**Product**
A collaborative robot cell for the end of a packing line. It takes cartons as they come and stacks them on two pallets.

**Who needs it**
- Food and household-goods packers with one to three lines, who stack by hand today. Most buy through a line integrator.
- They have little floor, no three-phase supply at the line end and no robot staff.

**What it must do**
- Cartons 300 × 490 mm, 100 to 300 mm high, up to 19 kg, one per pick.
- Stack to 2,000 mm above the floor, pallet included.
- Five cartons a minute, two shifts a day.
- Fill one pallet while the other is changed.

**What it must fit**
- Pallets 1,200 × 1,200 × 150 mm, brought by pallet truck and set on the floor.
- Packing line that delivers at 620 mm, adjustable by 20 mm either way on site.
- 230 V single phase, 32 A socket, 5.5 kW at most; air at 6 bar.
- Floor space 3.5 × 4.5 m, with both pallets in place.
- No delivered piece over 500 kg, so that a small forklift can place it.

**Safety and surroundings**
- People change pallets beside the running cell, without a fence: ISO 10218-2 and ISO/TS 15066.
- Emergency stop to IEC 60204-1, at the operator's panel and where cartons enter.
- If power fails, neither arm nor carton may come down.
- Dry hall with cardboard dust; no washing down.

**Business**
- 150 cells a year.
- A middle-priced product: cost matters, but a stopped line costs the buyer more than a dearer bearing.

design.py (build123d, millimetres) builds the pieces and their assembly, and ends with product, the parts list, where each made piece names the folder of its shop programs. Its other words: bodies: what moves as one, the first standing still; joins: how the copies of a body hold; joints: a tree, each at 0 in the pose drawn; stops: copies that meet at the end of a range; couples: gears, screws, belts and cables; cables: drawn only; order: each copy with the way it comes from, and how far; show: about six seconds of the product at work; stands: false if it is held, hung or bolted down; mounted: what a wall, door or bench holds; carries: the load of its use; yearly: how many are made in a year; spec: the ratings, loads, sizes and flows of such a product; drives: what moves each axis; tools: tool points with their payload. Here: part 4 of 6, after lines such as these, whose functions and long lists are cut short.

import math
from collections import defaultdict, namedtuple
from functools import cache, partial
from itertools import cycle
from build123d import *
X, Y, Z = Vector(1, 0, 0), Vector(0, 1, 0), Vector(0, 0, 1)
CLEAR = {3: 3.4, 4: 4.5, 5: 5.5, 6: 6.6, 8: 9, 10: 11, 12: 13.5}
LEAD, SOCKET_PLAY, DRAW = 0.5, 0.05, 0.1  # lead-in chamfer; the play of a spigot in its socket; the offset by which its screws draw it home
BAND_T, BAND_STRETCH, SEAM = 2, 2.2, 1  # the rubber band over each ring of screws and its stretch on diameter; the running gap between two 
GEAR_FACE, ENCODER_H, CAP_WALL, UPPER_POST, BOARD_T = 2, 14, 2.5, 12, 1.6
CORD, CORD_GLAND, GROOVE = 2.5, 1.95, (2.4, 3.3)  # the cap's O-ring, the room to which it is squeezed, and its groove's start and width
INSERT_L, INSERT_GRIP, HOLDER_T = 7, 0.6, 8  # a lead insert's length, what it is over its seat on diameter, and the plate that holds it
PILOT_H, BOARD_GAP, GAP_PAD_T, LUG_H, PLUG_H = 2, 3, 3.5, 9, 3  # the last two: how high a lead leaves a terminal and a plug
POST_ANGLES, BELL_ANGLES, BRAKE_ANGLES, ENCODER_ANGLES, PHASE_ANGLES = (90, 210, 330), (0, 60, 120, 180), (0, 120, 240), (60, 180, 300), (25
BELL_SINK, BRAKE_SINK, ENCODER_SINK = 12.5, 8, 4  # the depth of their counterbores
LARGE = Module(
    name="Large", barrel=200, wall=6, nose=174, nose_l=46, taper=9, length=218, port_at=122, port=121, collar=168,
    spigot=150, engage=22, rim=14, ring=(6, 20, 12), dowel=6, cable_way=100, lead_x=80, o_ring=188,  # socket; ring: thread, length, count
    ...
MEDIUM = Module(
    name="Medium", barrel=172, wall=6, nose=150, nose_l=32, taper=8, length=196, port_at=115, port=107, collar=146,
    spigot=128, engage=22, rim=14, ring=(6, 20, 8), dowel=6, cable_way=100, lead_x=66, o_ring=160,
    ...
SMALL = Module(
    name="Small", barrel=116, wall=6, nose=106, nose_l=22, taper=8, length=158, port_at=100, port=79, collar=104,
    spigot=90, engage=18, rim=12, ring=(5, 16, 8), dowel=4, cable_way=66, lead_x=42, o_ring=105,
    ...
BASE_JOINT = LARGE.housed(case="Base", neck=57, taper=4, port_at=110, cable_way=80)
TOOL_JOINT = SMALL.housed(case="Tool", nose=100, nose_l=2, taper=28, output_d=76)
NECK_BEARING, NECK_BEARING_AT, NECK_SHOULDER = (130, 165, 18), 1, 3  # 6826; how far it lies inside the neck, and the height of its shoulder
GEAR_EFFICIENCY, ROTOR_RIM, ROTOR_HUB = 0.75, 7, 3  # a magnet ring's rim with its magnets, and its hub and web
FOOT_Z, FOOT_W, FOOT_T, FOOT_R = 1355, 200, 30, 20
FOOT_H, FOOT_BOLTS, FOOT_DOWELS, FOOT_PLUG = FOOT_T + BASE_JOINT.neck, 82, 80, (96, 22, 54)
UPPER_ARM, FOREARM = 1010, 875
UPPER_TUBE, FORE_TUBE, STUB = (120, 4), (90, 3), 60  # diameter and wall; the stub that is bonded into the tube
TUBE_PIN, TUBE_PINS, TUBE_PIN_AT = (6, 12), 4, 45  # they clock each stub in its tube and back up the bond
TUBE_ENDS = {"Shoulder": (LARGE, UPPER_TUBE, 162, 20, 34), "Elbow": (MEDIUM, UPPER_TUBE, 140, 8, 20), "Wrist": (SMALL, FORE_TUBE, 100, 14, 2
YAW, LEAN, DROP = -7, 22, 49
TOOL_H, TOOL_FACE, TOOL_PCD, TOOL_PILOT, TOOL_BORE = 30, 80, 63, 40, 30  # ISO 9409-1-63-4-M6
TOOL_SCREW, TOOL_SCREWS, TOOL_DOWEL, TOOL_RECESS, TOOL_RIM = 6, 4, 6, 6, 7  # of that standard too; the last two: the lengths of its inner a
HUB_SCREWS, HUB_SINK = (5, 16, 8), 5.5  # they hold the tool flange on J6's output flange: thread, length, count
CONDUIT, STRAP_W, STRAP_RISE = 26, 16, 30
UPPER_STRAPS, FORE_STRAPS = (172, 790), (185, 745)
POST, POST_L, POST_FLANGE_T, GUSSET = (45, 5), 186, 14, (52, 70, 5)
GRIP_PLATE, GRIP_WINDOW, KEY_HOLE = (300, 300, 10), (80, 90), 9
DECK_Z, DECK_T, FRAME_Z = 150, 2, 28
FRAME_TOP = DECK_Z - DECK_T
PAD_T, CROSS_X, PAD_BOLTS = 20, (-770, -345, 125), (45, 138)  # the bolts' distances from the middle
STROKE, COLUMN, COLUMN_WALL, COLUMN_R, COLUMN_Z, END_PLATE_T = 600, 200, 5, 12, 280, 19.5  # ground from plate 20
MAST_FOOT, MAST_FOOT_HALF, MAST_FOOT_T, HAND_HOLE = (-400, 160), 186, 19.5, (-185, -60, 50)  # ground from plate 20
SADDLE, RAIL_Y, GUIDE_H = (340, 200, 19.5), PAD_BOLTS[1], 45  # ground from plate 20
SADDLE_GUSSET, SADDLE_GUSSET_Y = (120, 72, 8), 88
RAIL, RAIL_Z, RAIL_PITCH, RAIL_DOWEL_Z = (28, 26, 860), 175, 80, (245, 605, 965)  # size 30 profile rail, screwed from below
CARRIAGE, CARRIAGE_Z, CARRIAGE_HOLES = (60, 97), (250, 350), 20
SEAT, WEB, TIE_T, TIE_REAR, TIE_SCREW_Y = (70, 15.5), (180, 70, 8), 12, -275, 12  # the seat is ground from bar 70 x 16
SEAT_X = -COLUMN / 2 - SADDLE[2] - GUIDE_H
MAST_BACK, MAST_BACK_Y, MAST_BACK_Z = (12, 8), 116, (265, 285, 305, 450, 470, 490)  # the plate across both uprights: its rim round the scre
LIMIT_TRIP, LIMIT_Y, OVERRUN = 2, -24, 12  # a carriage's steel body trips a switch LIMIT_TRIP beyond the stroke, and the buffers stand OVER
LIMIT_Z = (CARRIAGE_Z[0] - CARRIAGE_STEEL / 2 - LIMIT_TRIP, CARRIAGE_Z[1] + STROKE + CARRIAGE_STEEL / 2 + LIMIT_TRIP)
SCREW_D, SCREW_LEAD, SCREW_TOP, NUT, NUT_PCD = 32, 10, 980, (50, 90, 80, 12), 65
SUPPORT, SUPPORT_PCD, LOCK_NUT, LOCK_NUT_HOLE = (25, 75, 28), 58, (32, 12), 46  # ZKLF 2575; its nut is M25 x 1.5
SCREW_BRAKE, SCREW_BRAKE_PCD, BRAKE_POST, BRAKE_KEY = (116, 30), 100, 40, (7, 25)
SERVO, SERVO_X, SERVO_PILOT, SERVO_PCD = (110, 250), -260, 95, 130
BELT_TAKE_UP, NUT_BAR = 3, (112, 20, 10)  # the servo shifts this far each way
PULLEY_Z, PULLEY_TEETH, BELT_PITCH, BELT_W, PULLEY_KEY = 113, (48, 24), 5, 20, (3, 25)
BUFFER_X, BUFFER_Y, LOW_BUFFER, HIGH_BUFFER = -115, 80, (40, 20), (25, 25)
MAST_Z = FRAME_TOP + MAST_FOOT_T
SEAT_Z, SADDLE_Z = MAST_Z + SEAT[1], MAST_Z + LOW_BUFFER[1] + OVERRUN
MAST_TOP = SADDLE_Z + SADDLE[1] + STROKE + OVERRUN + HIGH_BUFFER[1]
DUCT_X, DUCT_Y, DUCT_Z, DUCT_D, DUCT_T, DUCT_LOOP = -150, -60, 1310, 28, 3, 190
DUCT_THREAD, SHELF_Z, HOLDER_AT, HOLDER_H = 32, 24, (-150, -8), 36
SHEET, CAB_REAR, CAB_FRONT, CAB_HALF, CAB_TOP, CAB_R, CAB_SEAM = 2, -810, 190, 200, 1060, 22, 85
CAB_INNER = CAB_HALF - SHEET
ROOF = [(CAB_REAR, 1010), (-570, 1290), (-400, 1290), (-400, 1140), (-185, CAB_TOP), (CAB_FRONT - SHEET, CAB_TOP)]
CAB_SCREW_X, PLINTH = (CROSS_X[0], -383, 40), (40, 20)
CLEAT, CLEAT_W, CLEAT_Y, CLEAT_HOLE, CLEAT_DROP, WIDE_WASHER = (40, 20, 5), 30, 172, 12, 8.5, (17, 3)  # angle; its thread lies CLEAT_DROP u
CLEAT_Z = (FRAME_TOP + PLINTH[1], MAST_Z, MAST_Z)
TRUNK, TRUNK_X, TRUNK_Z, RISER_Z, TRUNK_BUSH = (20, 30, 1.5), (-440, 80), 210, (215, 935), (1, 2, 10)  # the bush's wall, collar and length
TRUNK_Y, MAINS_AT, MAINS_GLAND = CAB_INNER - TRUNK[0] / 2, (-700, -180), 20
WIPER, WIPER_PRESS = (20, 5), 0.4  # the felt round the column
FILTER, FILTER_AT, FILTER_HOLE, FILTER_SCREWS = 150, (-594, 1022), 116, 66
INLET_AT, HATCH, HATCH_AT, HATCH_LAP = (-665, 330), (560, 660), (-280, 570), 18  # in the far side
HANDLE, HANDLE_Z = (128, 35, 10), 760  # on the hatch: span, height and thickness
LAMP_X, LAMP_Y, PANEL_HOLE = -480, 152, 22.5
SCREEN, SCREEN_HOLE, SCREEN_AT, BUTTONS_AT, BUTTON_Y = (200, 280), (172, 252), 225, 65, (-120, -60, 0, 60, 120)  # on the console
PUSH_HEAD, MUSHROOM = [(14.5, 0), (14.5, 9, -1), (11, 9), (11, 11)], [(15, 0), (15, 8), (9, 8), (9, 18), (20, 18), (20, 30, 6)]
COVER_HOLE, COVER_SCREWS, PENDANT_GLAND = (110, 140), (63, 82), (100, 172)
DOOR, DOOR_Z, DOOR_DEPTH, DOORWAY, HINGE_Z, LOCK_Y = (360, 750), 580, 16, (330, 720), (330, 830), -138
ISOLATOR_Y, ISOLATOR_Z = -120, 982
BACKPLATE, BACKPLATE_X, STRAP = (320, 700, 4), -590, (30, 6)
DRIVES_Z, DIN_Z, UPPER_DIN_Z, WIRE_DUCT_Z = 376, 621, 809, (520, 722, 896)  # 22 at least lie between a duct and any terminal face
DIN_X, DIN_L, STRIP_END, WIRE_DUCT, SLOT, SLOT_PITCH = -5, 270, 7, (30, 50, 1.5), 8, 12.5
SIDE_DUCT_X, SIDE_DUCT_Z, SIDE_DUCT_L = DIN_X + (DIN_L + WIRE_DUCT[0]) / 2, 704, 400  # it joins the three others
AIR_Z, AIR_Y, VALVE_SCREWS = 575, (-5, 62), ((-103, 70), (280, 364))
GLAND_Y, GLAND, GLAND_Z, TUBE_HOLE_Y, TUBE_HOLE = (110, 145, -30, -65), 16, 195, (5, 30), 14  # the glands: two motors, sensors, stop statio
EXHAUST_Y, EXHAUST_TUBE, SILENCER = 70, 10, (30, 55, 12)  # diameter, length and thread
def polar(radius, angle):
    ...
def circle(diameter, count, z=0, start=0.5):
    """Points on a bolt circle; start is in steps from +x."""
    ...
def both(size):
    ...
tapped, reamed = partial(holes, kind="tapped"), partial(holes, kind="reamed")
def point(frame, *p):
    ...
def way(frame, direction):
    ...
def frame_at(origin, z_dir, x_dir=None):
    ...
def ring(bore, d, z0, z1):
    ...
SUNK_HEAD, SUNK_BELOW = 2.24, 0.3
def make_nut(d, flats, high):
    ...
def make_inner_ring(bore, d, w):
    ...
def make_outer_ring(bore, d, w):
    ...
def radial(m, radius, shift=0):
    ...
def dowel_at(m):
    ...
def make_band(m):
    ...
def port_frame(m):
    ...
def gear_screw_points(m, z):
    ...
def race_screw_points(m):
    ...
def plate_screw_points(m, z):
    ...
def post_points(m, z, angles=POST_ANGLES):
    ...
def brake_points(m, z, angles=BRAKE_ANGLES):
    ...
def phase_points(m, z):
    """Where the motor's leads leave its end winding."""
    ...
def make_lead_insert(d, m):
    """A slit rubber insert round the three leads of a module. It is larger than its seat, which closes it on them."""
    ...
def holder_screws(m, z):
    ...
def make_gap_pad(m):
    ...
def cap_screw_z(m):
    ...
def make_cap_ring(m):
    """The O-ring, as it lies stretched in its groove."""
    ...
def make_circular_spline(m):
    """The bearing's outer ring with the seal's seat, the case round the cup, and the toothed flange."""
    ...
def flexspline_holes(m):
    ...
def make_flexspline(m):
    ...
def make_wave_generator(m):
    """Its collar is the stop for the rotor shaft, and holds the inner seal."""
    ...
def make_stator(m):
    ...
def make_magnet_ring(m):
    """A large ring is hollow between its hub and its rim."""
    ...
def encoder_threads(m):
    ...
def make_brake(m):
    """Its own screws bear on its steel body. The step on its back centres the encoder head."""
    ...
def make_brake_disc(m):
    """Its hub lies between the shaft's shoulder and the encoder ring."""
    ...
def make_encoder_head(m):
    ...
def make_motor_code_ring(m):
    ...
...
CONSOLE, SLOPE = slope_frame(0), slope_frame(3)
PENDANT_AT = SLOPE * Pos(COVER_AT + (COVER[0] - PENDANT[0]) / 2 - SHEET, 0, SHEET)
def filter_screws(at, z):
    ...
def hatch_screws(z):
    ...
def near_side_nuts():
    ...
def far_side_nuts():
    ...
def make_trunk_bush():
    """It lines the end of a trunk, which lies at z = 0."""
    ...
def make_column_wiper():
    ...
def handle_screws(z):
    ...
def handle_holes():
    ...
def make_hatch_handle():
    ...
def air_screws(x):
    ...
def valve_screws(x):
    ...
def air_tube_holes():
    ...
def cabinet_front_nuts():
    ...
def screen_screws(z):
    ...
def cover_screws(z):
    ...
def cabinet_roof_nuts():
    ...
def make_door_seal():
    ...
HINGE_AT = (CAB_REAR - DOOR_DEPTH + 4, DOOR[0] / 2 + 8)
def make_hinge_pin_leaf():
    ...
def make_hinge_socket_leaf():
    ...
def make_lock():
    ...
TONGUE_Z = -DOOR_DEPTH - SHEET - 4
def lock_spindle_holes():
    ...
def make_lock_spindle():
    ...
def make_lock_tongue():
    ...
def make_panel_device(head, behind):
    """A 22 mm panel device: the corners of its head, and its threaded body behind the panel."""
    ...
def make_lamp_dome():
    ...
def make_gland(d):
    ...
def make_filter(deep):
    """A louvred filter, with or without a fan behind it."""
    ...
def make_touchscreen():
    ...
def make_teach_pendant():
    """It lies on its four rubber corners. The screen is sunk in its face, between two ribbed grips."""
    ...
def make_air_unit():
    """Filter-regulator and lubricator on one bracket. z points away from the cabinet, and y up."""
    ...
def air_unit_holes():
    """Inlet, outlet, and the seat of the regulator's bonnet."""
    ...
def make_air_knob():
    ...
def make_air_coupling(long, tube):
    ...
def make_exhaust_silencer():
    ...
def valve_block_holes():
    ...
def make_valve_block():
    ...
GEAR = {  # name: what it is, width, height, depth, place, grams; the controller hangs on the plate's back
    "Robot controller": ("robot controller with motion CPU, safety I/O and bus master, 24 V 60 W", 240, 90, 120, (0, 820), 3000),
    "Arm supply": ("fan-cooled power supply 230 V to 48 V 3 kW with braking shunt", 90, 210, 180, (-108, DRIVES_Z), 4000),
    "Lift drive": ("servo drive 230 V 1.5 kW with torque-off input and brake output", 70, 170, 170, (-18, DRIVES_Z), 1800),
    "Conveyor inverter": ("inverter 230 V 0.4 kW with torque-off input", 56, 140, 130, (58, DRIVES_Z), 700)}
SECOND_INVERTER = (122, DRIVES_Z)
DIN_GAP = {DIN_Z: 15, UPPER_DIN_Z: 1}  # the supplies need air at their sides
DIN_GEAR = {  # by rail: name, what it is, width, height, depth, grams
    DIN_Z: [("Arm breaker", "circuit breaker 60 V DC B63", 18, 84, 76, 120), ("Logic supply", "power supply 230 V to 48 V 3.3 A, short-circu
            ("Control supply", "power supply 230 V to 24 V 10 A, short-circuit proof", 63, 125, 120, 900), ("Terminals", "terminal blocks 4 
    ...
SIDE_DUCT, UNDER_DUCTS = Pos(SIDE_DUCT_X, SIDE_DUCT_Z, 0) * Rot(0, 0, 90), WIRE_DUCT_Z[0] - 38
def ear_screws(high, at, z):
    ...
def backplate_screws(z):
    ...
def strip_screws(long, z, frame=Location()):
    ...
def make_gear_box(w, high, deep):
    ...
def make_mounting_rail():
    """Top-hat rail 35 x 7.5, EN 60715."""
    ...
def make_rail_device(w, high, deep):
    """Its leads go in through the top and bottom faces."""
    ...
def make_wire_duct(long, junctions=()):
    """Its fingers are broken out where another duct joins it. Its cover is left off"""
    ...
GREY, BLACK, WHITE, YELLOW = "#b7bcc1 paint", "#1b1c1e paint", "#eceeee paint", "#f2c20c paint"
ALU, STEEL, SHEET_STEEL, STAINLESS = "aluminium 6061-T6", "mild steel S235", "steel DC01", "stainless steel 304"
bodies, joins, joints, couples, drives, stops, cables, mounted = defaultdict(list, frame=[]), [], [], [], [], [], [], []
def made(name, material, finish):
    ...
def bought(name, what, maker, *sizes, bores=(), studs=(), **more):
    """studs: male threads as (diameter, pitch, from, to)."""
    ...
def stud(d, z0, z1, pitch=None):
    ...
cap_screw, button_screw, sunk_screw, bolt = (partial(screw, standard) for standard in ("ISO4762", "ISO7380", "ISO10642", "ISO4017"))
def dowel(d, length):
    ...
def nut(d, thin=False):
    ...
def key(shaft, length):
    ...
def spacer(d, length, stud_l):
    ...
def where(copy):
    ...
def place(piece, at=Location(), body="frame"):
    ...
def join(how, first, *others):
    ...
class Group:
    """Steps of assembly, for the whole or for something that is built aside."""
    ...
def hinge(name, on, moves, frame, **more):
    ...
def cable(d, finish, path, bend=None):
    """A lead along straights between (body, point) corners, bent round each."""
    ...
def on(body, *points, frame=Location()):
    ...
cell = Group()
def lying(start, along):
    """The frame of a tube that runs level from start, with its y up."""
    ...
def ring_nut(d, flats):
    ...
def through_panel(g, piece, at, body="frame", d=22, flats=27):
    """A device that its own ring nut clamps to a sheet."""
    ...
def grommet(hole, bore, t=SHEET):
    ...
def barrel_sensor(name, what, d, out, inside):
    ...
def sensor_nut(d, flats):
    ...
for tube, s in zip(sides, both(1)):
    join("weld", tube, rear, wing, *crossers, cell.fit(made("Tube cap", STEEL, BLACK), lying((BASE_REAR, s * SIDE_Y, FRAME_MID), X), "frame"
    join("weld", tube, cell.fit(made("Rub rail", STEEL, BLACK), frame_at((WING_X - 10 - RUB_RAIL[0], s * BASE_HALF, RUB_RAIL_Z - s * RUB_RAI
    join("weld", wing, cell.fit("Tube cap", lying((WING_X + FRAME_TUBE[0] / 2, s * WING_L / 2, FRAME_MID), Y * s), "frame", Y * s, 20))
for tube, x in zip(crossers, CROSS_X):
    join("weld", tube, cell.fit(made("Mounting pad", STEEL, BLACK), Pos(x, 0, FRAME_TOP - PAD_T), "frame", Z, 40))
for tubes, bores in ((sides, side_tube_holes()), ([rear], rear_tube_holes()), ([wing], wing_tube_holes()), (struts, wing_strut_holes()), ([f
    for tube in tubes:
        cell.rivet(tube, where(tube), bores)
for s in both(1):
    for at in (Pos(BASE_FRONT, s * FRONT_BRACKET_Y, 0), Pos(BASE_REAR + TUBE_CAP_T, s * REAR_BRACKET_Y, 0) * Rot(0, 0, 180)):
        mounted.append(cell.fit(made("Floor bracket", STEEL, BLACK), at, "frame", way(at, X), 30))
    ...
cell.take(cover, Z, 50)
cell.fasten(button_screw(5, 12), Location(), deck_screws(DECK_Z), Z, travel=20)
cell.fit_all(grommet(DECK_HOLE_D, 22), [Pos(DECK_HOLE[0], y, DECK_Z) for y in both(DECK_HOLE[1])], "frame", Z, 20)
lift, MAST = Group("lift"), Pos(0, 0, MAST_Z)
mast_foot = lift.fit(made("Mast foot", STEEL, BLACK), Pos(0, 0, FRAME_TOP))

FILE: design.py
for s in both(1):
    post = Group(f"upright {s + 3 >> 1}")
    sole = post.fit(made("Mast sole", STEEL, BLACK), MAST * Pos(0, s * RAIL_Y, 0))
    seat = post.fit(made("Rail seat", STEEL, BLACK), frame_at((SEAT_REAR, s * RAIL_Y, SEAT_Z), X, Y), "frame", Z, 20)
    web = post.fit(made("Mast web", STEEL, BLACK), frame_at((SEAT_REAR, s * (WEB_Y + WEB[2] / 2) + WEB[2] / 2, SEAT_Z), -Y, X), "frame", Y * s, 40)
    join("weld", seat, sole, web)  # the seat's fillet on the sole is 9; the long seam is stitched, clear of the holes; each upright is then straightened and ground by itself
    join("weld", web, sole)
    lift.take(post, Z, 20)
    lift.fasten(cap_screw(12, 35), MAST, sole_screws(s * RAIL_Y, SEAT[1]), Z, travel=40)
# Both faces are set to one straightedge; then the soles are reamed with the foot, and dowelled.
join("press", mast_foot, *lift.fasten(dowel(8, 30), MAST, [p for y in both(RAIL_Y) for p in sole_dowels(y, SEAT[1] - 30)], Z, travel=40))
BACK_AT = frame_at((SEAT_REAR, 0, 0), -X, -Y)
lift.fit(made("Mast back", STEEL, BLACK), BACK_AT, "frame", -X, 190)
lift.fasten(cap_screw(8, 20), BACK_AT, mast_back_screws(MAST_BACK[1]), Z, travel=30)  # class 12.9 at 40 Nm, on bare faces
join("press", seat, *lift.fasten(dowel(6, 12), where(seat), rail_dowels(SEAT[1] - 7), Z, travel=20))
guide = f"profile rail guide size 30, rail {RAIL[2]} long with two carriages"
for z in LIMIT_Z:
    lift.fit(barrel_sensor("Limit switch", "inductive sensor M8 x 1, 24 V, 2 mm range, set 1 mm off the carriage", 8, 5, 30), frame_at((SEAT_X, RAIL_Y + LIMIT_Y, z), X), "frame", -X, 40)
    lift.fit(sensor_nut(8, 13), frame_at((SEAT_REAR, RAIL_Y + LIMIT_Y, z), -X, Z), "frame", -X, 30)
for s in both(1):
    at = frame_at((SEAT_X, s * RAIL_Y, RAIL_Z), Z, -Y)
    lift.put([place(bought("Rail", guide, make_rail, material="steel", finish="steel", grams=3750, bores=rail_holes()), at),
              *(place(bought("Carriage", guide, make_carriage, material="steel", finish="steel", grams=880, bores=carriage_holes()), at * Pos(0, 0, h - RAIL_Z), "column") for h in CARRIAGE_Z)], X, 40)
    lift.fasten(cap_screw(8, 30), Location(), [(SEAT_REAR, s * RAIL_Y, h) for h in rail_screw_heights()], -X, travel=40)
unit = "axial angular-contact bearing ZKLF 2575, sealed, for a ball screw"
lift.put([place(bought("Screw support", unit, make_screw_support, material="steel", finish="steel", grams=570), MAST),
          place(bought("Screw support race", unit, make_screw_support_race, material="steel", finish="steel", grams=150), MAST, "lift screw")], Z, 40)
lift.fit(made("Clamp ring", STEEL, "zinc steel"), MAST * Pos(0, 0, SUPPORT[2]), "frame", Z, 20)
lift.fasten(spacer(6, BRAKE_POST, 10), MAST, brake_posts(0), Z)
unit = "spring-applied disc brake 8 Nm, coil 24 V 25 W, with a shaft encoder"
lift.put([place(bought("Screw brake", unit, make_screw_brake, material="steel", finish="blackened steel", grams=1500), MAST),
          place(bought("Screw brake disc", unit, make_screw_brake_disc, material="steel", finish="steel", grams=260), MAST, "lift screw")], Z, 60)
lift.fasten(cap_screw(6, 40), MAST, brake_posts(BRAKE_POST + SCREW_BRAKE[1]), Z)
low = lift.fit_all(bought("Lower buffer", "rubber buffer 40 x 20, M8", make_buffer, *LOW_BUFFER, 8, material="rubber NR", finish="black rubber", studs=stud(8, 0, -14)),
                   [MAST * Pos(BUFFER_X, y, 0) for y in both(BUFFER_Y)], "frame", Z, 30)
SERVO_AT, servo = MAST * Pos(SERVO_X, 0, 0), "servo motor 110 mm, 230 V 1.2 kW 4 Nm, with 24 V brake and absolute encoder"
lift_motor = lift.put([place(bought("Lift servo", servo, make_lift_servo, material="aluminium", finish="black paint", grams=7000), SERVO_AT),
                       place(bought("Lift servo shaft", servo, make_lift_servo_shaft, material="steel", finish="steel", grams=250), SERVO_AT, "lift motor")], Z, 80)
lift.fit_all(made("Servo nut bar", STEEL, "zinc steel"), [Pos(SERVO_X, y, FRAME_TOP - NUT_BAR[2]) for _, y, _ in circle(SERVO_PCD, 4)[1:3]], "frame", -Z, 20)
lift.fasten(cap_screw(8, 40), MAST, servo_screws(12), Z, travel=260)
FOOT_EARTH = lift.earth(mast_foot, MAST * Pos(MAST_FOOT[0] + 17, 85, 0))

column, SADDLE_AT = Group("column"), frame_at((SEAT_X + GUIDE_H, 0, SADDLE_Z), X, Y)
tube = column.fit(made("Column", STEEL, BLACK), Pos(0, 0, COLUMN_Z + END_PLATE_T), "column")
column_floor = column.fit(made("Column floor", STEEL, BLACK), Pos(0, 0, COLUMN_Z), "column", -Z, 20)
column_head = column.fit(made("Column head", STEEL, BLACK), Pos(0, 0, COLUMN_TOP), "column", Z, 20)
saddle = column.fit(made("Saddle", STEEL, BLACK), SADDLE_AT, "column", -X, 20)
join("weld", tube, column_floor, column_head, saddle)  # the floor is ground before the saddle goes on, and the saddle square to it; the grooves at the tube's corners are filled and capped
join("weld", column_floor, saddle)
for y in both(SADDLE_GUSSET_Y):
    gusset = column.fit(made("Saddle gusset", STEEL, BLACK), frame_at((-COLUMN / 2, y - SADDLE_GUSSET[2] / 2, COLUMN_Z), Y, X), "column", X - Z, 40)
    join("weld", gusset, saddle, column_floor)
join("press", column_head, *column.fit_all(dowel(8, 16), [Pos(p) for p in foot_dowels(FOOT_Z - 8)], "column", Z, 20))
screw_set = f"ball screw {SCREW_D} x {SCREW_LEAD} with flanged nut"
spindle, ball_nut = column.put([place(bought("Ball screw", screw_set, make_ball_screw, material="steel", finish="steel", grams=4700, studs=stud(SUPPORT[0], FRAME_TOP - 2, MAST_Z + 2, 1.5)), Location(), "lift screw"),
                           place(bought("Ball nut", screw_set, make_ball_nut, material="steel", finish="steel", grams=950), Pos(0, 0, COLUMN_Z), "column")], -Z, SCREW_TOP - COLUMN_Z + 20)
column.fasten(cap_screw(8, 30), Location(), circle(NUT_PCD, 6, COLUMN_Z - NUT[3]), -Z, "column")
column.fit(key(SUPPORT[0], BRAKE_KEY[1]), MAST * Pos(0, 0, SUPPORT[2] + BRAKE_KEY[0]), "lift screw", -X, 8)
lift.take(column, Z, 950)
lift.fit(bought("Screw lock nut", "self-locking precision nut M25 x 1.5", make_nut, SUPPORT[0], *LOCK_NUT, material="steel", finish="blackened steel",
                bores=tapped([(0, 0, 0)], Z, SUPPORT[0], LOCK_NUT[1], pitch=1.5)), MAST * Pos(0, 0, -LOCK_NUT[1]), "lift screw", -Z, 70)
lift.fasten(cap_screw(8, 30), SADDLE_AT, saddle_screws(SADDLE[2]), Z, "column", 240)
# The column is wound down onto its buffers, where the nut pushes the loose bearing into line (it has 0.8 to go each way). Only then is the bearing screwed down.
lift.fasten(cap_screw(6, 55), MAST, support_screws(-MAST_FOOT_T), -Z)
tie, TIE_AT = Group("mast tie"), Pos(0, 0, MAST_TOP)
tie.fit(made("Mast tie", STEEL, BLACK), TIE_AT)
high = tie.fit_all(bought("Upper buffer", "rubber buffer 25 x 25, M6", make_buffer, *HIGH_BUFFER, 6, material="rubber NR", finish="black rubber", studs=stud(6, 0, -10)),
                   [frame_at((BUFFER_X, y, MAST_TOP), -Z) for y in both(RAIL_Y)], "frame", -Z, 20)


def hold_duct(g, at, t, body):
    """A fitting under a plate of that thickness, with its lock nut above."""
    g.fit(bought(f"Duct fitting {t + 7}", f"conduit fitting M{DUCT_THREAD} x 1.5, thread {t + 7} long", make_duct_fitting, t + 7, material="PA6", finish="black plastic", studs=stud(DUCT_THREAD, 0, t + 7, 1.5)), at, body, -Z, 30)
    g.fit(ring_nut(DUCT_THREAD, 38), at * Pos(0, 0, t), body, Z, 20)


hold_duct(tie, TIE_AT * Pos(DUCT_X - DUCT_LOOP, DUCT_Y, 0), TIE_T, "frame")
lift.take(tie, Z, 340)
lift.fasten(cap_screw(6, 25), TIE_AT, tie_screws(TIE_T), Z, travel=30)
wheels = []
for name, teeth, bore, x, body in (("Screw pulley", PULLEY_TEETH[0], 20, 0, "lift screw"), ("Servo pulley", PULLEY_TEETH[1], 19, SERVO_X, "lift motor")):
    at = Pos(x, 0, PULLEY_Z)
    lift.fit(key(bore, PULLEY_KEY[1]), at * Pos(0, 0, PULLEY_KEY[0]), body, -X, 8)
    wheels.append(lift.fit(bought(name, f"timing pulley HTD 5M, {teeth} teeth, bore {bore} with keyway", make_pulley, teeth, bore, material="aluminium", finish="aluminium", bores=pulley_holes(bore)), at, body, -Z, 50))
    lift.fasten(bought("Set screw M5x6", "ISO4026 M5x6", make_set_screw, 5, 6), at, [(bore / 2 + 5, 0, BELT_W + 8)], X, body, 15)
    hinge(body, "frame", body, at)
belt = lift.fit(bought("Lift belt", "timing belt HTD 700-5M-20", make_loop, *map(pulley_r, PULLEY_TEETH), -SERVO_X, 2, BELT_W, material="rubber CR", finish="black rubber"),
                Pos(0, 0, PULLEY_Z + 1) * Rot(0, 0, 180), "frame", in_place="wound")  # it is worked over the flanges with the servo lifted and slid in
cell.take(lift, Z, 80)
for p in mast_bolts(MAST_Z):
    over = SEAT[1] * (p[0] < 0 and abs(p[1]) == RAIL_Y)  # two go through the uprights' soles too
    cell.fit(cap_screw(12, 50 if over else 35), Pos(p) * Pos(0, 0, over), path=[Z * 60, X * math.copysign(90, p[0])])
joints.append(dict(name="lift", type="slide", on="frame", moves="column", at=(0, 0, COLUMN_Z), axis=Z, range=[-OVERRUN, STROKE + OVERRUN]))
stops += [dict(joint="lift", at=-OVERRUN, between=[saddle, low[0]]), dict(joint="lift", at=STROKE + OVERRUN, between=[saddle, high[0]])]
couples += [dict(follows="lift screw", drive="lift", ratio=-360 / SCREW_LEAD, between=[spindle, ball_nut], unit=True), dict(follows="lift motor", drive="lift screw", between=wheels[::-1], belt=belt)]
drives.append(dict(joint="lift", by=lift_motor, rated=4300, peak=4300, speed=185, brake=True))

# ---------------------------------------------------------------- the cabinet
cell.fit(made("Cabinet plinth", STEEL, BLACK), Pos(CROSS_X[0], 0, FRAME_TOP), "frame", Z, 30)
cell.fasten(cap_screw(12, 35), Location(), plinth_bolts(CROSS_X[0], FRAME_TOP + PLINTH[1]), Z, travel=60)
box = Group("cabinet")
roof = box.fit(made("Cabinet roof", SHEET_STEEL, WHITE))
back = box.fit(made("Cabinet rear", SHEET_STEEL, WHITE), frame_at((CAB_REAR, 0, 0), X, Y), "frame", -X, 20)
walls = [box.fit(made(name, SHEET_STEEL, WHITE), frame_at((0, y, 0), -Y, X), "frame", Y * y / abs(y), 20) for name, y in (("Cabinet near side", -CAB_INNER), ("Cabinet far side", CAB_HALF))]
face = box.fit(made("Cabinet front", SHEET_STEEL, WHITE), Location(), "frame", X, 130)
PANEL = frame_at((BACKPLATE_X, 0, 0), -X, -Y)
straps = box.fit_all(made("Backplate strap", STEEL, WHITE), [PANEL * Pos(0, DOOR_Z + y, -STRAP[1]) for y in both(BACKPLATE[1] / 2 - 15)], "frame", -Z, 800)
for wall in walls:
    join("weld", wall, roof, back, face, *straps)  # TIG, stitched from inside
join("weld", roof, face)
# Whatever passes the lift lies in a steel trunk, and the mains cord rises to the isolator in one of its own.
trunks = [box.fit(made("Lead trunk", STEEL, WHITE), lying((TRUNK_X[0], s * TRUNK_Y, TRUNK_Z), X), "frame", -Z, 100) for s in both(1)]
riser = box.fit(made("Mains riser", STEEL, WHITE), frame_at((MAINS_AT[0], -TRUNK_Y, RISER_Z[0]), Z, Y), "frame", -Z, 800)
for wall, trunk, (start, end) in zip((*walls, walls[0]), (*trunks, riser), (TRUNK_X, TRUNK_X, RISER_Z)):
    join("weld", wall, trunk)  # stitched
    for at in (where(trunk) * Rot(0, 180, 0), where(trunk) * Pos(0, 0, end - start)):
        join("press", trunk, box.fit(bought("Trunk bush", f"end bush for tube {TRUNK[1]} x {TRUNK[0]}", make_trunk_bush, material="PA6", finish="black plastic"), at,
                                     path=[way(at, Z) * 15, -Y * math.copysign(25, at.position.Y), Z * (DECK_Z - 30 - at.position.Z)]))
join("weld", back, *box.fit_all(bought("Hinge pin leaf", "weld-on lift-off hinge 12 x 60, lower half with its pin", make_hinge_pin_leaf, material="steel", finish=WHITE),
                                [Pos(*HINGE_AT, z) for z in HINGE_Z], "frame", -X, 20))
for panel, bores in zip((*walls, face, roof), (near_side_nuts(), far_side_nuts(), cabinet_front_nuts(), cabinet_roof_nuts())):
    box.rivet(panel, where(panel), bores)
CABINET_EARTH = box.earth(back, frame_at((CAB_REAR + SHEET, 40, ISOLATOR_Z - 7), X, -Y))
box.fit(bought("Touchscreen", "touch panel 10 inch, 24 V 12 W", make_touchscreen, material="PC-ABS V0", finish="black plastic", grams=1100), CONSOLE, "frame", way(CONSOLE, Z), 60)
box.fasten(button_screw(4, 16), CONSOLE, screen_screws(6), Z, travel=20)
service_cover = box.fit(made("Service cover", SHEET_STEEL, BLACK), SLOPE, "frame", way(SLOPE, Z), 20)
box.fasten(button_screw(4, 10), SLOPE, cover_screws(SHEET), Z, travel=20)


def panel_device(name, what, head, finish, behind=36):
    return bought(name, what, make_panel_device, head, behind, material="PA6", finish=finish, grams=60, studs=stud(22, 0, -behind, 1.5))


confirm = panel_device("Pallet button", "push button 22 mm, 24 V", PUSH_HEAD, "#1f9d4a plastic")
stop = panel_device("Stop button", "emergency stop button 22 mm, two break contacts", MUSHROOM, "#c8201c plastic")
reset = panel_device("Reset button", "push button 22 mm, 24 V, blue", PUSH_HEAD, "#1f5fb4 plastic")
release = panel_device("Release switch", "key switch 22 mm with spring return, 48 V 3 A", [(14.5, 0), (14.5, 9, -1), (8, 9), (8, 18, -1)], "black plastic")
for y, piece in zip(BUTTON_Y, (confirm, reset, stop, release, confirm)):
    through_panel(box, piece, CONSOLE * Pos(BUTTONS_AT, y, 0))
for y in both(LAMP_Y):
    at, lamp = Pos(LAMP_X, y, ROOF[1][1]), "LED signal lamp 70 mm, 24 V 3 W"
    box.put([place(panel_device("Lamp base", lamp, [(36, 0), (36, 22, -1)], "black plastic", 20), at), place(bought("Lamp dome", lamp, make_lamp_dome, material="PC", finish="white plastic", grams=20), at)], Z, 40)
    box.fit(ring_nut(22, 27), at * Pos(0, 0, -SHEET - 5), "frame", -Z, 30)
gland = bought("Cable gland", f"GLAND M{GLAND}", make_gland, GLAND, finish="black plastic")
silencer = bought("Exhaust silencer", f"bulkhead silencer with oil separator, M{GLAND} x 1.5, push-in for {EXHAUST_TUBE} mm tube", make_exhaust_silencer,
                  material="PBT", finish="white plastic", grams=35, studs=stud(GLAND, 0, -SILENCER[2], 1.5))
for y in (*GLAND_Y, EXHAUST_Y):
    through_panel(box, silencer if y == EXHAUST_Y else gland, frame_at((CAB_FRONT, y, GLAND_Z), X), d=GLAND, flats=GLAND + 4)
through_panel(box, gland, SLOPE * Pos(*PENDANT_GLAND), d=GLAND, flats=GLAND + 4)
join("glue", roof, box.fit(bought("Column wiper", "self-adhesive felt strip {} x {}".format(*WIPER), make_column_wiper, material="felt", finish="black rubber"),
                           Pos(0, 0, CAB_TOP - SHEET - WIPER[1]), "frame", -Z, 950))
box.fit_all(grommet(TUBE_HOLE, 9), [frame_at(p, X) for p in air_tube_holes()], "frame", X, 20)
box.fit(grommet(DUCT_D + 12, DUCT_D + 4), Pos(DUCT_X, DUCT_Y, CAB_TOP), "frame", Z, 20)

AIR = frame_at((CAB_FRONT, 0, AIR_Z), X, Y)
box.fit(bought("Air unit", "air preparation unit with filter, regulator, gauge and lubricator, 10 bar", make_air_unit, material="aluminium", finish="#a9adb0 paint", grams=620, bores=air_unit_holes()),
        AIR, "frame", X, 30)
box.fit(bought("Regulator bonnet", "regulator bonnet with its knob", make_air_knob, material="acetal (POM)", finish="black plastic", grams=60, studs=stud(16, 0, -9, 1.5)),
        AIR * frame_at((AIR_Y[0], 25, 27), Y), "frame", Z, 20)
box.fasten(button_screw(4, 12), Location(), air_screws(CAB_FRONT + 3), X, travel=80)
for bore, name, what, sizes, finish in zip(air_unit_holes(), ("Air inlet", "Air outlet"), ("hand slide valve with 12 mm push-in inlet", "push-in fitting for 8 mm tube"), ((62, 12), (14, 8)), ("#3b86b8 plastic", "#203c84 plastic")):
    at = AIR * frame_at(bore.at, -bore.way)
    box.fit(bought(name, what, make_air_coupling, *sizes, material="PBT", finish=finish, studs=stud(16, 0, -9, 1.5)), at, "frame", way(at, Z), 20)
box.fit(bought("Valve block", "manifold with three solenoid valves 24 V and one ducted exhaust for valves and pilots: gripper (open without current), spring-return dump valve, and behind that the pusher's valve with its 1 bar regulator and throttles", make_valve_block, material="aluminium", finish="aluminium", grams=1300, bores=valve_block_holes()),
        Location(), "frame", -X, 40)
box.fasten(button_screw(6, 12), Location(), valve_screws(CAB_FRONT), X, travel=20)

GEAR_AT, PANEL_BACK, electrics = PANEL * Pos(0, 0, BACKPLATE[2]), PANEL * Rot(0, 180, 0), Group("backplate")
PLATE_EARTH = electrics.earth(electrics.fit(made("Backplate", "galvanised steel DX51D", "zinc steel"), PANEL), GEAR_AT * Pos(95, UNDER_DUCTS, 0))
for name, (what, w, tall, deep, spot, grams) in GEAR.items():
    at = PANEL_BACK if name == "Robot controller" else GEAR_AT
    for x, y in (spot, SECOND_INVERTER) if name == "Conveyor inverter" else (spot,):
        electrics.fit(bought(name, what, make_gear_box, w, tall, deep, material="steel", finish="#4a4e54 paint", grams=grams), at * Pos(x, y, 0), "frame", way(at, Z), 60)
        electrics.fasten(button_screw(4, 6), at, ear_screws(tall, (x, y), 2), Z, travel=20)
for name, at, long, junctions in (*(("Wire duct", Pos(DIN_X, height, 0), DIN_L, ()) for height in WIRE_DUCT_Z),
                                  ("Side duct", SIDE_DUCT, SIDE_DUCT_L, [height - SIDE_DUCT_Z for height in WIRE_DUCT_Z])):
    electrics.fit(bought(name, "slotted wire duct {} x {}".format(*WIRE_DUCT), make_wire_duct, long, junctions, material="PVC", finish="grey plastic"), GEAR_AT * at, "frame", -X, 190)
    electrics.fasten(button_screw(4, 6), GEAR_AT * at, strip_screws(long, 2), Z, travel=60)
UNITS = {name: (*spot, tall) for name, (_, _, tall, _, spot, _) in GEAR.items()}  # where each stands, and its height
UNITS["Second inverter"] = (*SECOND_INVERTER, GEAR["Conveyor inverter"][2])
for height, row in DIN_GEAR.items():
    at = GEAR_AT * Pos(DIN_X, height, 0)
    hat = electrics.fit(bought("Mounting rail", "top-hat rail 35 x 7.5", make_mounting_rail, material="steel", finish="zinc steel"), at, "frame", -X, 190)
    electrics.fasten(button_screw(4, 6), at, strip_screws(DIN_L, 1), Z, travel=20)
    x = DIN_X - DIN_L / 2 + 2 * STRIP_END
    for name, what, w, tall, deep, grams in row:
        UNITS[name] = x + w / 2, height, tall
        piece = bought(name, what, make_rail_device, w, tall, deep, material="PC V0", finish="#d8d9d4 plastic", grams=grams) if what else piece
        join("snap", hat, electrics.fit(piece, GEAR_AT * Pos(x + w / 2, height, 0), "frame", -X, 130))
        x += w + DIN_GAP[height]
box.take(electrics, -X, 380)
box.fasten(button_screw(6, 10), PANEL, backplate_screws(BACKPLATE[2]), Z, travel=240)

join("glue", back, box.fit(bought("Door seal", "self-adhesive EPDM foam strip 10 x 3", make_door_seal, material="foam", finish="black rubber"), frame_at((CAB_REAR, 0, DOOR_Z), -X, Y), "frame", -X, 30))
DOOR_AT, LOCK_AT, leaf = frame_at((CAB_REAR - DOOR_DEPTH, 0, DOOR_Z), X, Y), frame_at((CAB_REAR - DOOR_DEPTH, LOCK_Y, DOOR_Z), -X, -Y), Group("door")
door = leaf.fit(made("Door", SHEET_STEEL, WHITE), DOOR_AT, "door")
DOOR_EARTH = leaf.earth(door, DOOR_AT * Pos(130, 20, SHEET) * Rot(0, 0, -90), "door")
join("weld", door, *leaf.fit_all(bought("Hinge socket leaf", "weld-on lift-off hinge 12 x 60, upper half", make_hinge_socket_leaf, material="steel", finish=WHITE), [Pos(*HINGE_AT, z) for z in HINGE_Z], "door", Y, 20))
lock = leaf.put([place(bought(name, "quarter-turn cabinet lock", maker, material="zinc", finish="chrome", **more), LOCK_AT, body) for name, maker, body, more in (
    ("Lock", make_lock, "door", dict(studs=stud(22, 0, -DOOR_DEPTH - SHEET, 1.5))), ("Lock spindle", make_lock_spindle, "lock", dict(bores=lock_spindle_holes())))], -X, 40)
leaf.fit(ring_nut(22, 27), LOCK_AT * Pos(0, 0, -SHEET - 5), "door", X, 30)
box.take(leaf, path=[[0, 0, 24], [-40, 0, 0]])
box.fit(bought("Lock tongue", "ramped tongue 42 mm for a quarter-turn lock", make_lock_tongue, material="steel", finish="zinc steel"), LOCK_AT, "lock", path=[[12, 0, 0], [0, 0, -480]])
box.fit(button_screw(5, 8), LOCK_AT * frame_at((0, 0, TONGUE_Z), -Z), "lock", path=[[12, 0, 0], [0, 0, -480]])
hinge("door", "frame", "door", frame_at((*HINGE_AT, DOOR_Z), -Z), range=[0, 205], after={"lock": 90}, holds_by="hand")
hinge("lock", "door", "lock", LOCK_AT, holds_by=lock)
through_panel(box, panel_device("Isolator", "lockable rotary isolator 230 V 32 A", [(23, 0), (23, 6), (14, 8), (12, 28, 3)], "#c8201c plastic"), frame_at((CAB_REAR, ISOLATOR_Y, ISOLATOR_Z), -X))
for s, (x, z), name, what, deep, grams in ((-1, FILTER_AT, "Filter fan", "filter fan 150 mm, 24 V 8 W, 60 m3/h, blowing out", 48, 450), (1, INLET_AT, "Inlet filter", "inlet filter 150 mm", 12, 120)):
    at = frame_at((x, s * CAB_HALF, z), Y * s, X)
    box.fit(bought(name, what, make_filter, deep, material="ABS V0", finish="#d4d6da plastic", grams=grams), at, "frame", Y * s, 60)
    box.fasten(button_screw(4, 16), at, filter_screws((0, 0), 6), Z, travel=20)
# The walls pass the mast's foot and the plinth by 12 a side, and the cleats by 7. The cleats land on these plates, and their wide holes take
# the 3 mm by which the welded box may be out. It is centred on the column, and screwed down through door and hatch.
for s in both(1):
    for x, z in zip(CAB_SCREW_X, CLEAT_Z):
        box.fit(made("Cabinet cleat", STEEL, "zinc steel"), frame_at((x, s * CAB_INNER, z + CLEAT[2]), X * s, -Y * s), "frame", -Z, 40)
        box.fasten(button_screw(6, 10), Location(), [(x, s * CAB_HALF, z - CLEAT_DROP)], Y * s, travel=20)
cell.take(box, Z, 1250)
washer = bought("Wide washer", "thick hardened washer M6, DIN 6340", ring, 6.4, WIDE_WASHER[0], 0, WIDE_WASHER[1], material="steel", finish="zinc steel")
for s in both(1):
    for x, z, gap in zip(CAB_SCREW_X, CLEAT_Z, (-500, -430, -75)):
        for piece, rise, drop in ((washer, CLEAT[2], 17), (cap_screw(6, 25), CLEAT[2] + WIDE_WASHER[1], 26)):
            to_hatch = [X * (gap - x), Z * (95 - drop), Y * 420]
            if s < 0 < x:  # the near front one goes round the column
                to_hatch = [Z * (95 - drop), X * 75, Y * 320, X * (gap - x - 75), Y * 100]
            cell.fit(piece, Pos(x, s * CLEAT_Y, z + rise), path=[Z * drop, -Y * s * 12, *to_hatch])
HATCH_FRAME, hatch = frame_at((0, CAB_HALF + SHEET, 0), -Y, X), Group("hatch")
hatch.fit(made("Side hatch", SHEET_STEEL, WHITE), HATCH_FRAME)

hatch.fit(bought("Hatch handle", f"bow handle {HANDLE[0]} mm, M5", make_hatch_handle, material="aluminium", finish="black paint", bores=handle_holes()),
          HATCH_FRAME * frame_at((HATCH_AT[0], HANDLE_Z, 0), -Z, X), "frame", Y, 20)
hatch.fasten(button_screw(5, 12), HATCH_FRAME, handle_screws(SHEET), Z, travel=20)
cell.take(hatch, Y, 20)
cell.fasten(button_screw(4, 10), HATCH_FRAME, hatch_screws(0), -Z, travel=20)
join("rests", service_cover, cell.fit(bought("Teach pendant", "rugged 8 inch touch pendant with rubber corners and a plug-in lead, 24 V 10 W", make_teach_pendant,
                                             material="PC-ABS V0", finish="black plastic", grams=950), PENDANT_AT, "frame", way(SLOPE, Z), 40))
DUCT_BRACKET = Pos(-COLUMN / 2, 0, DUCT_Z)
cell.fit(made("Duct bracket", STEEL, BLACK), DUCT_BRACKET, "column", -X, 30)
cell.fasten(button_screw(5, 8), Location(), duct_screws(-COLUMN / 2 - DUCT_T), -X, "column", 20)
BRACKET_TOP = DUCT_Z + SHELF_Z
hold_duct(cell, Pos(DUCT_X, DUCT_Y, BRACKET_TOP - DUCT_T), DUCT_T, "column")
cell.fit(bought("Conduit holder", f"holder for {CONDUIT} mm conduit, with M6 stud", make_conduit_holder, material="PA6", finish="black plastic", studs=stud(6, 0, -10)), Pos(*HOLDER_AT, BRACKET_TOP), "column", Z, 20)
cell.fit(nut(6), frame_at((*HOLDER_AT, BRACKET_TOP - DUCT_T), -Z), "column", -Z, 15)


# ---------------------------------------------------------------- the arm
# The screws in the joints are of class 12.9. They, and all on the lift, gripper and pusher, go in with thread locker.
# A full carton at the far corner of a pallet tilts J1 with 860 Nm at rest and 1270 when it is lifted at 5 m/s2; stretched right out, 1000 and 1410.
# The gear's crossed rollers (72 kN dynamic, 105 kN static) and the ball bearing 65 below them in the neck (37 kN, 41 kN) carry that together:
# with 760 Nm on the rollers, the rest puts 10 kN on the balls. Were the rollers to take no tilt at all, it would be 21 kN.
OUT = Vector(*polar(1, YAW), 0)
ASIDE = Z.cross(OUT)
UP_ARM = OUT * math.sin(math.radians(LEAN)) + Z * math.cos(math.radians(LEAN))
DOWN_ARM = OUT * math.cos(math.radians(DROP)) - Z * math.sin(math.radians(DROP))
OVER_ARM = DOWN_ARM.cross(ASIDE)

FOOT = Pos(0, 0, FOOT_Z + FOOT_H)
SHOULDER = Vector(0, 0, FOOT_Z + FOOT_H + SEAM + BASE_JOINT.port_at) + ASIDE * (BASE_JOINT.port + SEAM + LARGE.port_at)
ELBOW = SHOULDER + UP_ARM * UPPER_ARM
ROLL = ELBOW - ASIDE * (MEDIUM.port_at + SEAM + MEDIUM.port)
WRIST = ROLL + DOWN_ARM * FOREARM
HAND = WRIST + ASIDE * (SMALL.port_at + SEAM + SMALL.port)


def case_frame(m, crossing, rearward, port):
    """A housing's frame, from the point where its two axes cross."""
    return frame_at(crossing - rearward * m.port_at, rearward, port)


CASES = [case_frame(BASE_JOINT, Vector(0, 0, SHOULDER.Z), Z, ASIDE), case_frame(LARGE, SHOULDER, ASIDE, UP_ARM), case_frame(MEDIUM, ELBOW, ASIDE, -UP_ARM),
         case_frame(MEDIUM, ROLL, -DOWN_ARM, ASIDE), case_frame(SMALL, WRIST, -ASIDE, -DOWN_ARM), case_frame(TOOL_JOINT, HAND, Z, -ASIDE)]
SIZES = (BASE_JOINT, LARGE, MEDIUM, MEDIUM, SMALL, TOOL_JOINT)
SHAFT_LEADS = (LARGE, LARGE, MEDIUM, SMALL, SMALL, None)  # whose size of leads runs through each hollow shaft
PORTS = [case * port_frame(m) for case, m in zip(CASES, SIZES)]
FORE_ROOT = CASES[3] * Pos(0, 0, -SEAM)
TOOL_SOCKET = Pos(HAND - Z * (SMALL.port_at + SEAM))
TOOL = TOOL_SOCKET * Pos(0, 0, -TOOL_H)
OUTPUTS = (FOOT, PORTS[0], PORTS[3], FORE_ROOT, PORTS[5], TOOL_SOCKET)  # the frame of each output flange
LINKS = ("column", "shoulder", "upper arm", "elbow", "forearm", "wrist", "hand")
AXES = ("J1 base", "J2 shoulder", "J3 elbow", "J4 roll", "J5 pitch", "J6 tool")
CASE_LINKS = ("shoulder", "upper arm", "upper arm", "elbow", "forearm", "wrist")
OUTPUT_LINKS = ("column", "shoulder", "elbow", "forearm", "wrist", "hand")
BENT = 90 - LEAN + DROP
# The joints' own ranges, as on the bare arm. With the conduit on, the controller's safety limits are set from the pose as drawn to
# J1 +-170, J4 +-45, J5 -60 to +85 and J6 +-120 degrees. Level cups need J5 from -40 at the top of a stack to +76 on a pallet's inner edge.
# The conduit's loop at the wrist is 660 long; within these limits it needs 590 at most, and 450 with J5 at +85.
RANGES = ([-360 - YAW, 360 - YAW], [-360 - LEAN, 360 - LEAN], [-165 - BENT, 165 - BENT], [-360, 360], [-360 - DROP, 360 - DROP], [-360, 360])


def bearing(group, number, size, grams, at, outer_body, inner_body, travel):
    what = f"BEARING {number}" if size[0] <= 25 else f"ball bearing {number}-2RS, {size[0]} x {size[1]} x {size[2]}"
    looks = {} if size[0] <= 25 else dict(material="steel", finish="steel")
    outer = place(bought(f"Bearing {number} outer ring", what, make_outer_ring, *size, grams=round(0.7 * grams), **looks), at, outer_body)
    inner = place(bought(f"Bearing {number} inner ring", what, make_inner_ring, *size, grams=round(0.3 * grams), **looks), at, inner_body)
    return group.put([outer, inner], way(at, Z), travel)


def lead_insert(seat, leads):
    """For the seat of one module and the leads of that or another."""
    d, (core, control) = seat.insert[0], leads.leads
    return bought(f"Lead insert {d} for {core}", f"slit strain-relief insert {d} x {INSERT_L} with three holes, for leads of {core}, {control} and {core} mm", make_lead_insert, d, leads,
                  material="rubber NBR", finish="black rubber")


def build_joint(k):
    """One module, built aside from the gear backward. Its zero is taught on the bench, with the dowel holes of port and output flange pinned in a fixture.

    The leads through its hollow shaft are drawn in, and their insert is pressed home, before the board goes on.
    """
    m, at, socket, fixed, output, axis = SIZES[k], CASES[k], OUTPUTS[k], CASE_LINKS[k], OUTPUT_LINKS[k], AXES[k]
    g, rotor, back, far, n, w = Group(axis), axis + " rotor", way(at, Z), m.length + 30, m.name, m.grams
    out = socket * Pos(0, 0, SEAM)
    steel, rubber = dict(material="steel", finish="steel"), dict(material="rubber NBR", finish="black rubber")

    case = g.fit(made(f"{m.case} housing", "aluminium A356", GREY), at, fixed)  # the foundry heat-treats it to T6
    gear = (f"strain wave reducer {m.ratio}:1, {m.race_w + m.gear_l} long: long-cup set size {m.gear}, {m.gear_l} long, built by its maker into a {m.gear_flange} flange "
            f"with a crossed-roller bearing of {m.race} track and {m.roller} rollers for {m.tilt} Nm of tilt")
    spline = place(bought(f"{n} circular spline", gear, make_circular_spline, m, grams=w["spline"], **steel), at, fixed)
    flex = place(bought(f"{n} flexspline", gear, make_flexspline, m, grams=w["flexspline"], bores=flexspline_holes(m), **steel), out, output)
    wave = place(bought(f"{n} wave generator", gear, make_wave_generator, m, grams=w["wave"], **steel), at, rotor)
    g.put([spline, flex, wave], back, far)
    carrier = g.fit(made(f"{n} motor carrier", ALU, "aluminium"), at, fixed, back, far)
    g.fasten(cap_screw(*m.gear_screws[:2]), at, gear_screw_points(m, m.gear_end + m.carrier_t), Z, fixed, far)

    # No press goes through the balls: a sleeve through the gear's open bore backs up the wave generator, and the outer rings slide into their seats.
    spindle = Group(axis + " shaft")
    shaft = spindle.fit(made(f"{n} rotor shaft", "alloy steel 42CrMo4", "steel"), at, rotor)
    front = bearing(spindle, m.bearings[0], m.front, w["front"], at * frame_at((0, 0, m.hub_end), -Z), fixed, rotor, 50)
    g.take(spindle, back, far)
    motor = f"frameless brushless motor kit {m.stator} x {m.stack}, 48 V {m.watts} W {m.torque} Nm"
    stator = place(bought(f"{n} stator", motor, make_stator, m, grams=w["stator"], material="steel", finish="copper"), at, fixed)
    magnets = place(bought(f"{n} rotor magnets", motor, make_magnet_ring, m, grams=w["magnets"], material="steel", finish="blackened steel"), at, rotor)
    g.put([stator, magnets], back, far)
    rear = bearing(g, m.bearings[1], m.rear, w["rear"], at * Pos(0, 0, m.rear_z), fixed, rotor, far)
    back_plate = g.fit(made(f"{n} rear plate", ALU, "aluminium"), at, fixed, back, far)
    g.fasten(cap_screw(m.small, 16), at, plate_screw_points(m, m.brake_z)[1:3], Z, fixed)
    lead_seat = g.fit(made(f"{n} lead holder", ALU, "aluminium"), at * Pos(0, 0, m.brake_z), fixed, back, 100)
    g.fasten(cap_screw(m.small, 25), at, holder_screws(m, m.brake_z + HOLDER_T), Z, fixed)

    inner_seal = g.fit(bought(f"{n} inner seal", "radial shaft seal {} x {} x {}, NBR".format(*m.inner_seal), make_inner_seal, m, **rubber), at, rotor, -back, m.gear_end)
    seal = g.fit(bought(f"{n} lip seal", "radial shaft seal {} x {} x {}, NBR".format(m.race, *m.seal), make_lip_seal, m, grams=w["seal"], **rubber), at, fixed, -back, 30)
    if m.neck:
        stand = Group("arm foot")
        flange = stand.fit(made("Arm foot", "aluminium 7075-T6", GREY), socket, output)
        outer, inner = bearing(stand, 6826, NECK_BEARING, 930, socket * Pos(0, 0, neck_bearing_z()), fixed, output, FOOT_H)
        g.take(stand, -back, FOOT_H)
        join("press", flange, inner)
        join("glue", case, outer)
    else:
        flange = g.fit(made(f"{m.case} output flange", "aluminium 7075-T6", "aluminium"), socket, output, -back, 30)
    g.fasten(cap_screw(*m.race_screws[:2]), socket, race_screw_points(m), -Z, output)
    # It comes from behind, so only its ground track passes the seal's lip. Its bond cures with the bell on, which lines it up.
    tube = g.fit(made(f"{n} hollow shaft", "alloy steel 42CrMo4", "steel"), out, output, back, far + 20)

    brake = f"spring-applied disc brake {m.hold} Nm, coil 48 V {m.coil} W"
    holder = place(bought(f"{n} brake", brake, make_brake, m, grams=w["brake"], material="steel", finish="blackened steel", bores=encoder_threads(m)), at, fixed)
    disc = place(bought(f"{n} brake disc", brake, make_brake_disc, m, grams=w["disc"], **steel), at, rotor)
    g.put([holder, disc], back, 100)
    g.fasten(cap_screw(m.small, m.brake_screw), at, brake_points(m, m.encoder_z - BRAKE_SINK), Z, fixed)
    encoder = f"dual absolute ring encoder {m.brake_d} mm, 17 bit at the motor and 20 bit at the output, with a self-powered turn counter, 5 V"
    head = place(bought(f"{n} encoder head", encoder, make_encoder_head, m, grams=m.brake_d // 2, material="PA6-GF30", finish="#1f6b3a plastic"), at, fixed)
    motor_ring = place(bought(f"{n} motor encoder ring", encoder, make_motor_code_ring, m, grams=m.brake_d // 4, **steel), at, rotor)
    output_ring = place(bought(f"{n} output encoder ring", encoder, make_output_code_ring, m, grams=m.brake_d // 3, **steel), out, output)
    g.put([head, motor_ring, output_ring], back, 80)
    g.fasten(cap_screw(3, 16), at, brake_points(m, m.encoder_z + ENCODER_H - ENCODER_SINK, ENCODER_ANGLES), Z, fixed)
    tail = bearing(g, m.bearings[2], m.tail, w["tail"], at * Pos(0, 0, m.bell_z), fixed, output, 60)
    hood = g.fit(made(f"{n} bell", ALU, "aluminium"), at, fixed, back, 100)
    g.fasten(cap_screw(m.small, 5 * math.ceil((m.bell_top - BELL_SINK - m.brake_z) / 5 + 1)), at, post_points(m, m.bell_top - BELL_SINK, BELL_ANGLES), Z, fixed)
    if SHAFT_LEADS[k]:
        join("press", hood, g.fit(lead_insert(m, SHAFT_LEADS[k]), at * Pos(0, 0, m.insert_z), fixed, back, 30))

    gap_pad = g.fit(bought(f"{m.board} gap pad", f"self-adhesive thermal gap pad {GAP_PAD_T} thick, 6 W/mK, insulating", make_gap_pad, m, material="silicone", finish="#7f9bb8 rubber"),
                    at * Pos(0, 0, m.bell_top), fixed, back, 50)
    g.fasten(bought(f"Spacer ring M{m.small}", f"spacer ring for M{m.small}, {BOARD_GAP} long", ring, CLEAR[m.small], 2 * m.small, 0, BOARD_GAP, material="brass", finish="brass"), at, post_points(m, m.bell_top), Z, fixed)
    drive = Group(axis + " drive")
    drive.fit(made(f"{m.board} drive board", "FR4", "green"), at * Pos(0, 0, m.board_z), fixed)
    drive.fit(grommet(m.board_hole, m.grommet, BOARD_T), at * Pos(0, 0, m.board_top), fixed, back, 20)
    g.take(drive, back, 50)
    g.fasten(spacer(m.small, UPPER_POST, 2 * m.small + 4), at, post_points(m, m.board_top), Z, fixed)

    join("press", shaft, wave, front[1], rear[1])
    join("glue", shaft, magnets, disc, motor_ring)  # the disc slides onto its flat, with a retaining compound that lets go when warm
    join("glue", carrier, stator, front[0])
    join("glue", back_plate, rear[0])
    join("glue", hood, tail[0], gap_pad)
    join("glue", tube, flange, output_ring)
    join("press", tube, tail[1])
    join("press", spline, seal)
    join("press", wave, inner_seal)
    turn = frame_at(at.position, -back if k in (3, 5) else back)
    hinge(axis, LINKS[k], LINKS[k + 1], turn, range=RANGES[k])
    hinge(rotor, fixed, rotor, turn)
    couples.append(dict(follows=rotor, drive=axis, ratio=m.ratio if k < 2 else -m.ratio, between=[wave, flex], unit=True))
    drives.append(dict(joint=axis, by=[stator, magnets], rated=round(m.torque * m.ratio * GEAR_EFFICIENCY), peak=m.peak, speed=m.speed, brake=True))

    # Out of the bell's window, up past the board's flat, and onto the terminals and plugs on its top
    y, lug, plug = -m.flats[1] - 3.3 * m.phases, m.board_top + LUG_H, m.board_top + PLUG_H
    for phase, (u, v, z) in enumerate(phase_points(m, m.rear_z - 0.5), -1):
        x = phase * m.phase_pitch
        cable(m.phases, "orange rubber", on(fixed, (u, v, z), (u, v, m.brake_z + 8), (x, y, m.bell_z - 2), (x, y, lug), (x, m.phase_y, lug - 2), frame=at))
    for (x, v), angle, z in ((m.brake_plug, 305, m.encoder_z - 5), (m.encoder_plug, 235, m.encoder_z + 7)):
        start, y = polar(m.brake_d / 2, angle), -m.flats[1] - 7
        cable(2, "grey rubber", on(fixed, (*start, z), (start[0], y, z), (x, y, plug), (x, v - 2, plug), frame=at))
    return g, case, lead_seat, flange


def close_joint(k, cap_name):
    m, at, fixed = SIZES[k], CASES[k], CASE_LINKS[k]
    join("press", lead_seats[k], cell.fit(lead_insert(m, m), at * Pos(m.lead_x, 0, m.brake_z), fixed, way(at, Z), 100))
    cell.fit(bought(f"{m.name} cap O-ring", f"O-ring {m.o_ring} x {CORD}, NBR 60, drawn stretched", make_cap_ring, m, material="rubber NBR", finish="black rubber"), at, fixed, in_place="opened")
    cell.fit(made(f"{cap_name} cap", "PC-ABS V0", GREY.replace("paint", "plastic")), at, fixed, way(at, Z), 50)
    cell.fasten(cap_screw(m.small, 2 * m.small + 2), at, post_points(m, cap_screw_z(m)), Z, fixed)


def pin_tube(g, tube, size, length, ends, body):
    """The pins go in while the bond is wet."""
    for k, (p, inward) in enumerate(tube_pins(size[0] / 2 - SUNK_BELOW - TUBE_PIN[1], length)):
        join("press", ends[k // TUBE_PINS], *g.fasten(dowel(*TUBE_PIN), where(tube), [p], -inward, body, 20))
    join("glue", tube, *ends)


def pin_socket(g, m, socket, owner, body):
    pin = g.fit(dowel(m.dowel, 2 * m.dowel), socket * Pos(dowel_at(m)) * Pos(0, 0, -m.dowel), body, way(socket, Z), 40)
    join("press", owner, pin)


def close_socket(g, m, socket, body, name="band", finish="#aab0b6 rubber"):
    """The band is stretched over the joint and rolled onto its seat"""
    for p, inward in radial(m, m.band_seat / 2 - SUNK_BELOW + DRAW):
        g.fasten(sunk_screw(*m.ring[:2]), socket, [p], -inward, body, 25)
    g.fit(bought(f"{m.name} {name}", f"flat sealing band for a seat of {m.band_seat:g} x {m.band_w}, EPDM", make_band, m, material="rubber EPDM", finish=finish), socket, body, in_place="opened")


def strap(d):
    return bought(f"Conduit strap {d}", f"tube clip {d} mm with conduit holder", make_strap, d, material="aluminium", finish="aluminium")


BEHIND = (ASIDE * 0.7 - ASIDE.cross(UP_ARM) * 0.7).normalized()
modules, cases, lead_seats, (foot, *_) = zip(*map(build_joint, range(len(AXES))))

upper = Group("upper arm")
tube = upper.fit(made("Upper tube", ALU, BLACK), PORTS[1] * Pos(0, 0, TUBE_ENDS["Shoulder"][4]), "upper arm")
join("clamp", tube, *(upper.fit(strap(UPPER_TUBE[0]), frame_at(SHOULDER + UP_ARM * s, UP_ARM, BEHIND), "upper arm", UP_ARM, UPPER_TUBE_L + 20) for s in UPPER_STRAPS))
ends = [upper.fit(made("Shoulder tube end", ALU, BLACK), PORTS[1], "upper arm", -UP_ARM, 80), upper.fit(made("Elbow tube end", ALU, BLACK), PORTS[2], "upper arm", UP_ARM, 80)]
pin_tube(upper, tube, UPPER_TUBE, UPPER_TUBE_L, ends, "upper arm")

fore = Group("forearm")
tube = fore.fit(made("Forearm tube", ALU, BLACK), frame_at(ROLL + DOWN_ARM * FORE_TUBE_AT, DOWN_ARM, ASIDE), "forearm")
join("clamp", tube, *(fore.fit(strap(FORE_TUBE[0]), frame_at(ROLL + DOWN_ARM * s, DOWN_ARM, OVER_ARM), "forearm", DOWN_ARM, FORE_TUBE_L + 20) for s in FORE_STRAPS))
root = fore.fit(made("Forearm root", ALU, BLACK), FORE_ROOT, "forearm", -DOWN_ARM, 80)
pin_tube(fore, tube, FORE_TUBE, FORE_TUBE_L, [root, fore.fit(made("Wrist tube end", ALU, BLACK), PORTS[4], "forearm", DOWN_ARM, 80)], "forearm")

flange_group = Group("tool flange")
tool_flange = flange_group.fit(made("Tool flange", ALU, "aluminium"), TOOL_SOCKET, "hand")
join("press", tool_flange, flange_group.fit(dowel(TOOL_DOWEL, 2 * TOOL_DOWEL), TOOL * Pos(tool_dowel(-TOOL_DOWEL)), "hand", -Z, 30),
     *flange_group.fasten(dowel(SMALL.dowel, 2 * SMALL.dowel), TOOL_SOCKET, hub_circle(1, -SMALL.engage - SMALL.dowel), Z, "hand", 40),
     flange_group.fit(bought("Sealing plug", f"sealing plug for a bore of {TOOL_BORE}", make_sealing_plug, material="rubber NBR", finish="black rubber"), TOOL_SOCKET, "hand", Z, 30))

pin_socket(fore, MEDIUM, FORE_ROOT, root, "forearm")
for g, m, port, case, link in zip(modules, SIZES, PORTS, cases, CASE_LINKS):
    pin_socket(g, m, port, case, link)
cell.take(modules[0], Z, 30)
for p in foot_bolts(FOOT_T - FOOT_H):  # a key from above clears the barrel; J1 is turned to bring its port off the far two
    cell.fit(cap_screw(12, 45), FOOT * Pos(p), "column", path=[Z * 48, X * p[0]])
join("press", foot, cell.fit(lead_insert(LARGE, LARGE), FOOT * frame_at((0, INSERT_L - FOOT_W / 2, foot_plug_z()), -Y, Z), "column", -Y, 30))
cell.fit(bought("Foot plug", "hooded connector with two 70 A contacts for 10 mm2 and six control contacts, 48 V, with its gasket", make_foot_plug, grams=180, material="aluminium", finish="aluminium"), FOOT, "column", -Y, 30)
cell.fasten(cap_screw(4, 30), FOOT, foot_plug_screws(-FOOT_W / 2 - FOOT_PLUG[1]), -Y, "column")
for g, m, socket, body, sign in ((modules[1], LARGE, PORTS[0], "shoulder", 1), (upper, LARGE, PORTS[1], "upper arm", 1),
                                 (modules[2], MEDIUM, PORTS[2], "upper arm", -1), (modules[3], MEDIUM, PORTS[3], "elbow", -1), (fore, MEDIUM, FORE_ROOT, "forearm", -1),
                                 (modules[4], SMALL, PORTS[4], "forearm", -1), (modules[5], SMALL, PORTS[5], "wrist", -1)):
    cell.take(g, way(socket, Z) * sign, 60)
    close_socket(cell, m, socket, body, *(("black band", "black rubber") if g is fore else ()))
cell.take(flange_group, -Z, 60)
cell.fasten(cap_screw(*HUB_SCREWS[:2]), TOOL, hub_circle(HUB_SCREWS[2], HUB_SINK), -Z, "hand")
# Each link's leads are drawn through before its socket is closed. Their insert is pressed into the holder, and they are screwed and plugged to the open boards. The caps go on last.
for k, name in enumerate(("Base", "Shoulder", "Elbow", "Roll", "Wrist", "Tool")):
    close_joint(k, name)

# ---------------------------------------------------------------- the gripper
# At -0.6 bar a cup holds 95 N, and all sixteen lie on a carton 300 wide. They hold 1520 N: 5.4 times a 19 kg carton that is
# lifted at 5 m/s2. At a friction of 0.5 they hold 660 N sideways, where an emergency stop of J1 asks for 350.
GRIP = Pos(TOOL.position - Z * (POST_FLANGE_T + POST_L + GRIP_PLATE[2]))
GRIP_TOP = GRIP * Pos(0, 0, GRIP_PLATE[2])
holder = Group("gripper frame")
top_plate = holder.fit(made("Gripper plate", ALU, "aluminium"), GRIP, "hand")
post = holder.fit(made("Gripper post", ALU, "aluminium"), TOOL, "hand", Z, 30)
join("weld", post, top_plate)
for angle in (0, 180):
    gusset = holder.fit(made("Post gusset", ALU, "aluminium"), GRIP_TOP * Rot(0, 0, angle) * Pos(POST[0] / 2, GUSSET[2] / 2, 0) * Rot(90, 0, 0), "hand", Vector(*polar(1, angle), 1), 60)
    join("weld", gusset, post, top_plate)
cell.take(holder, -Z, 40)
for p in tool_screws(-POST_FLANGE_T):  # the key reaches them through the gripper plate
    cell.fit(cap_screw(TOOL_SCREW, 25), frame_at(point(TOOL, p), -Z), "hand", path=[-Z * 30, way(TOOL, Vector(*p[:2])) * 5])
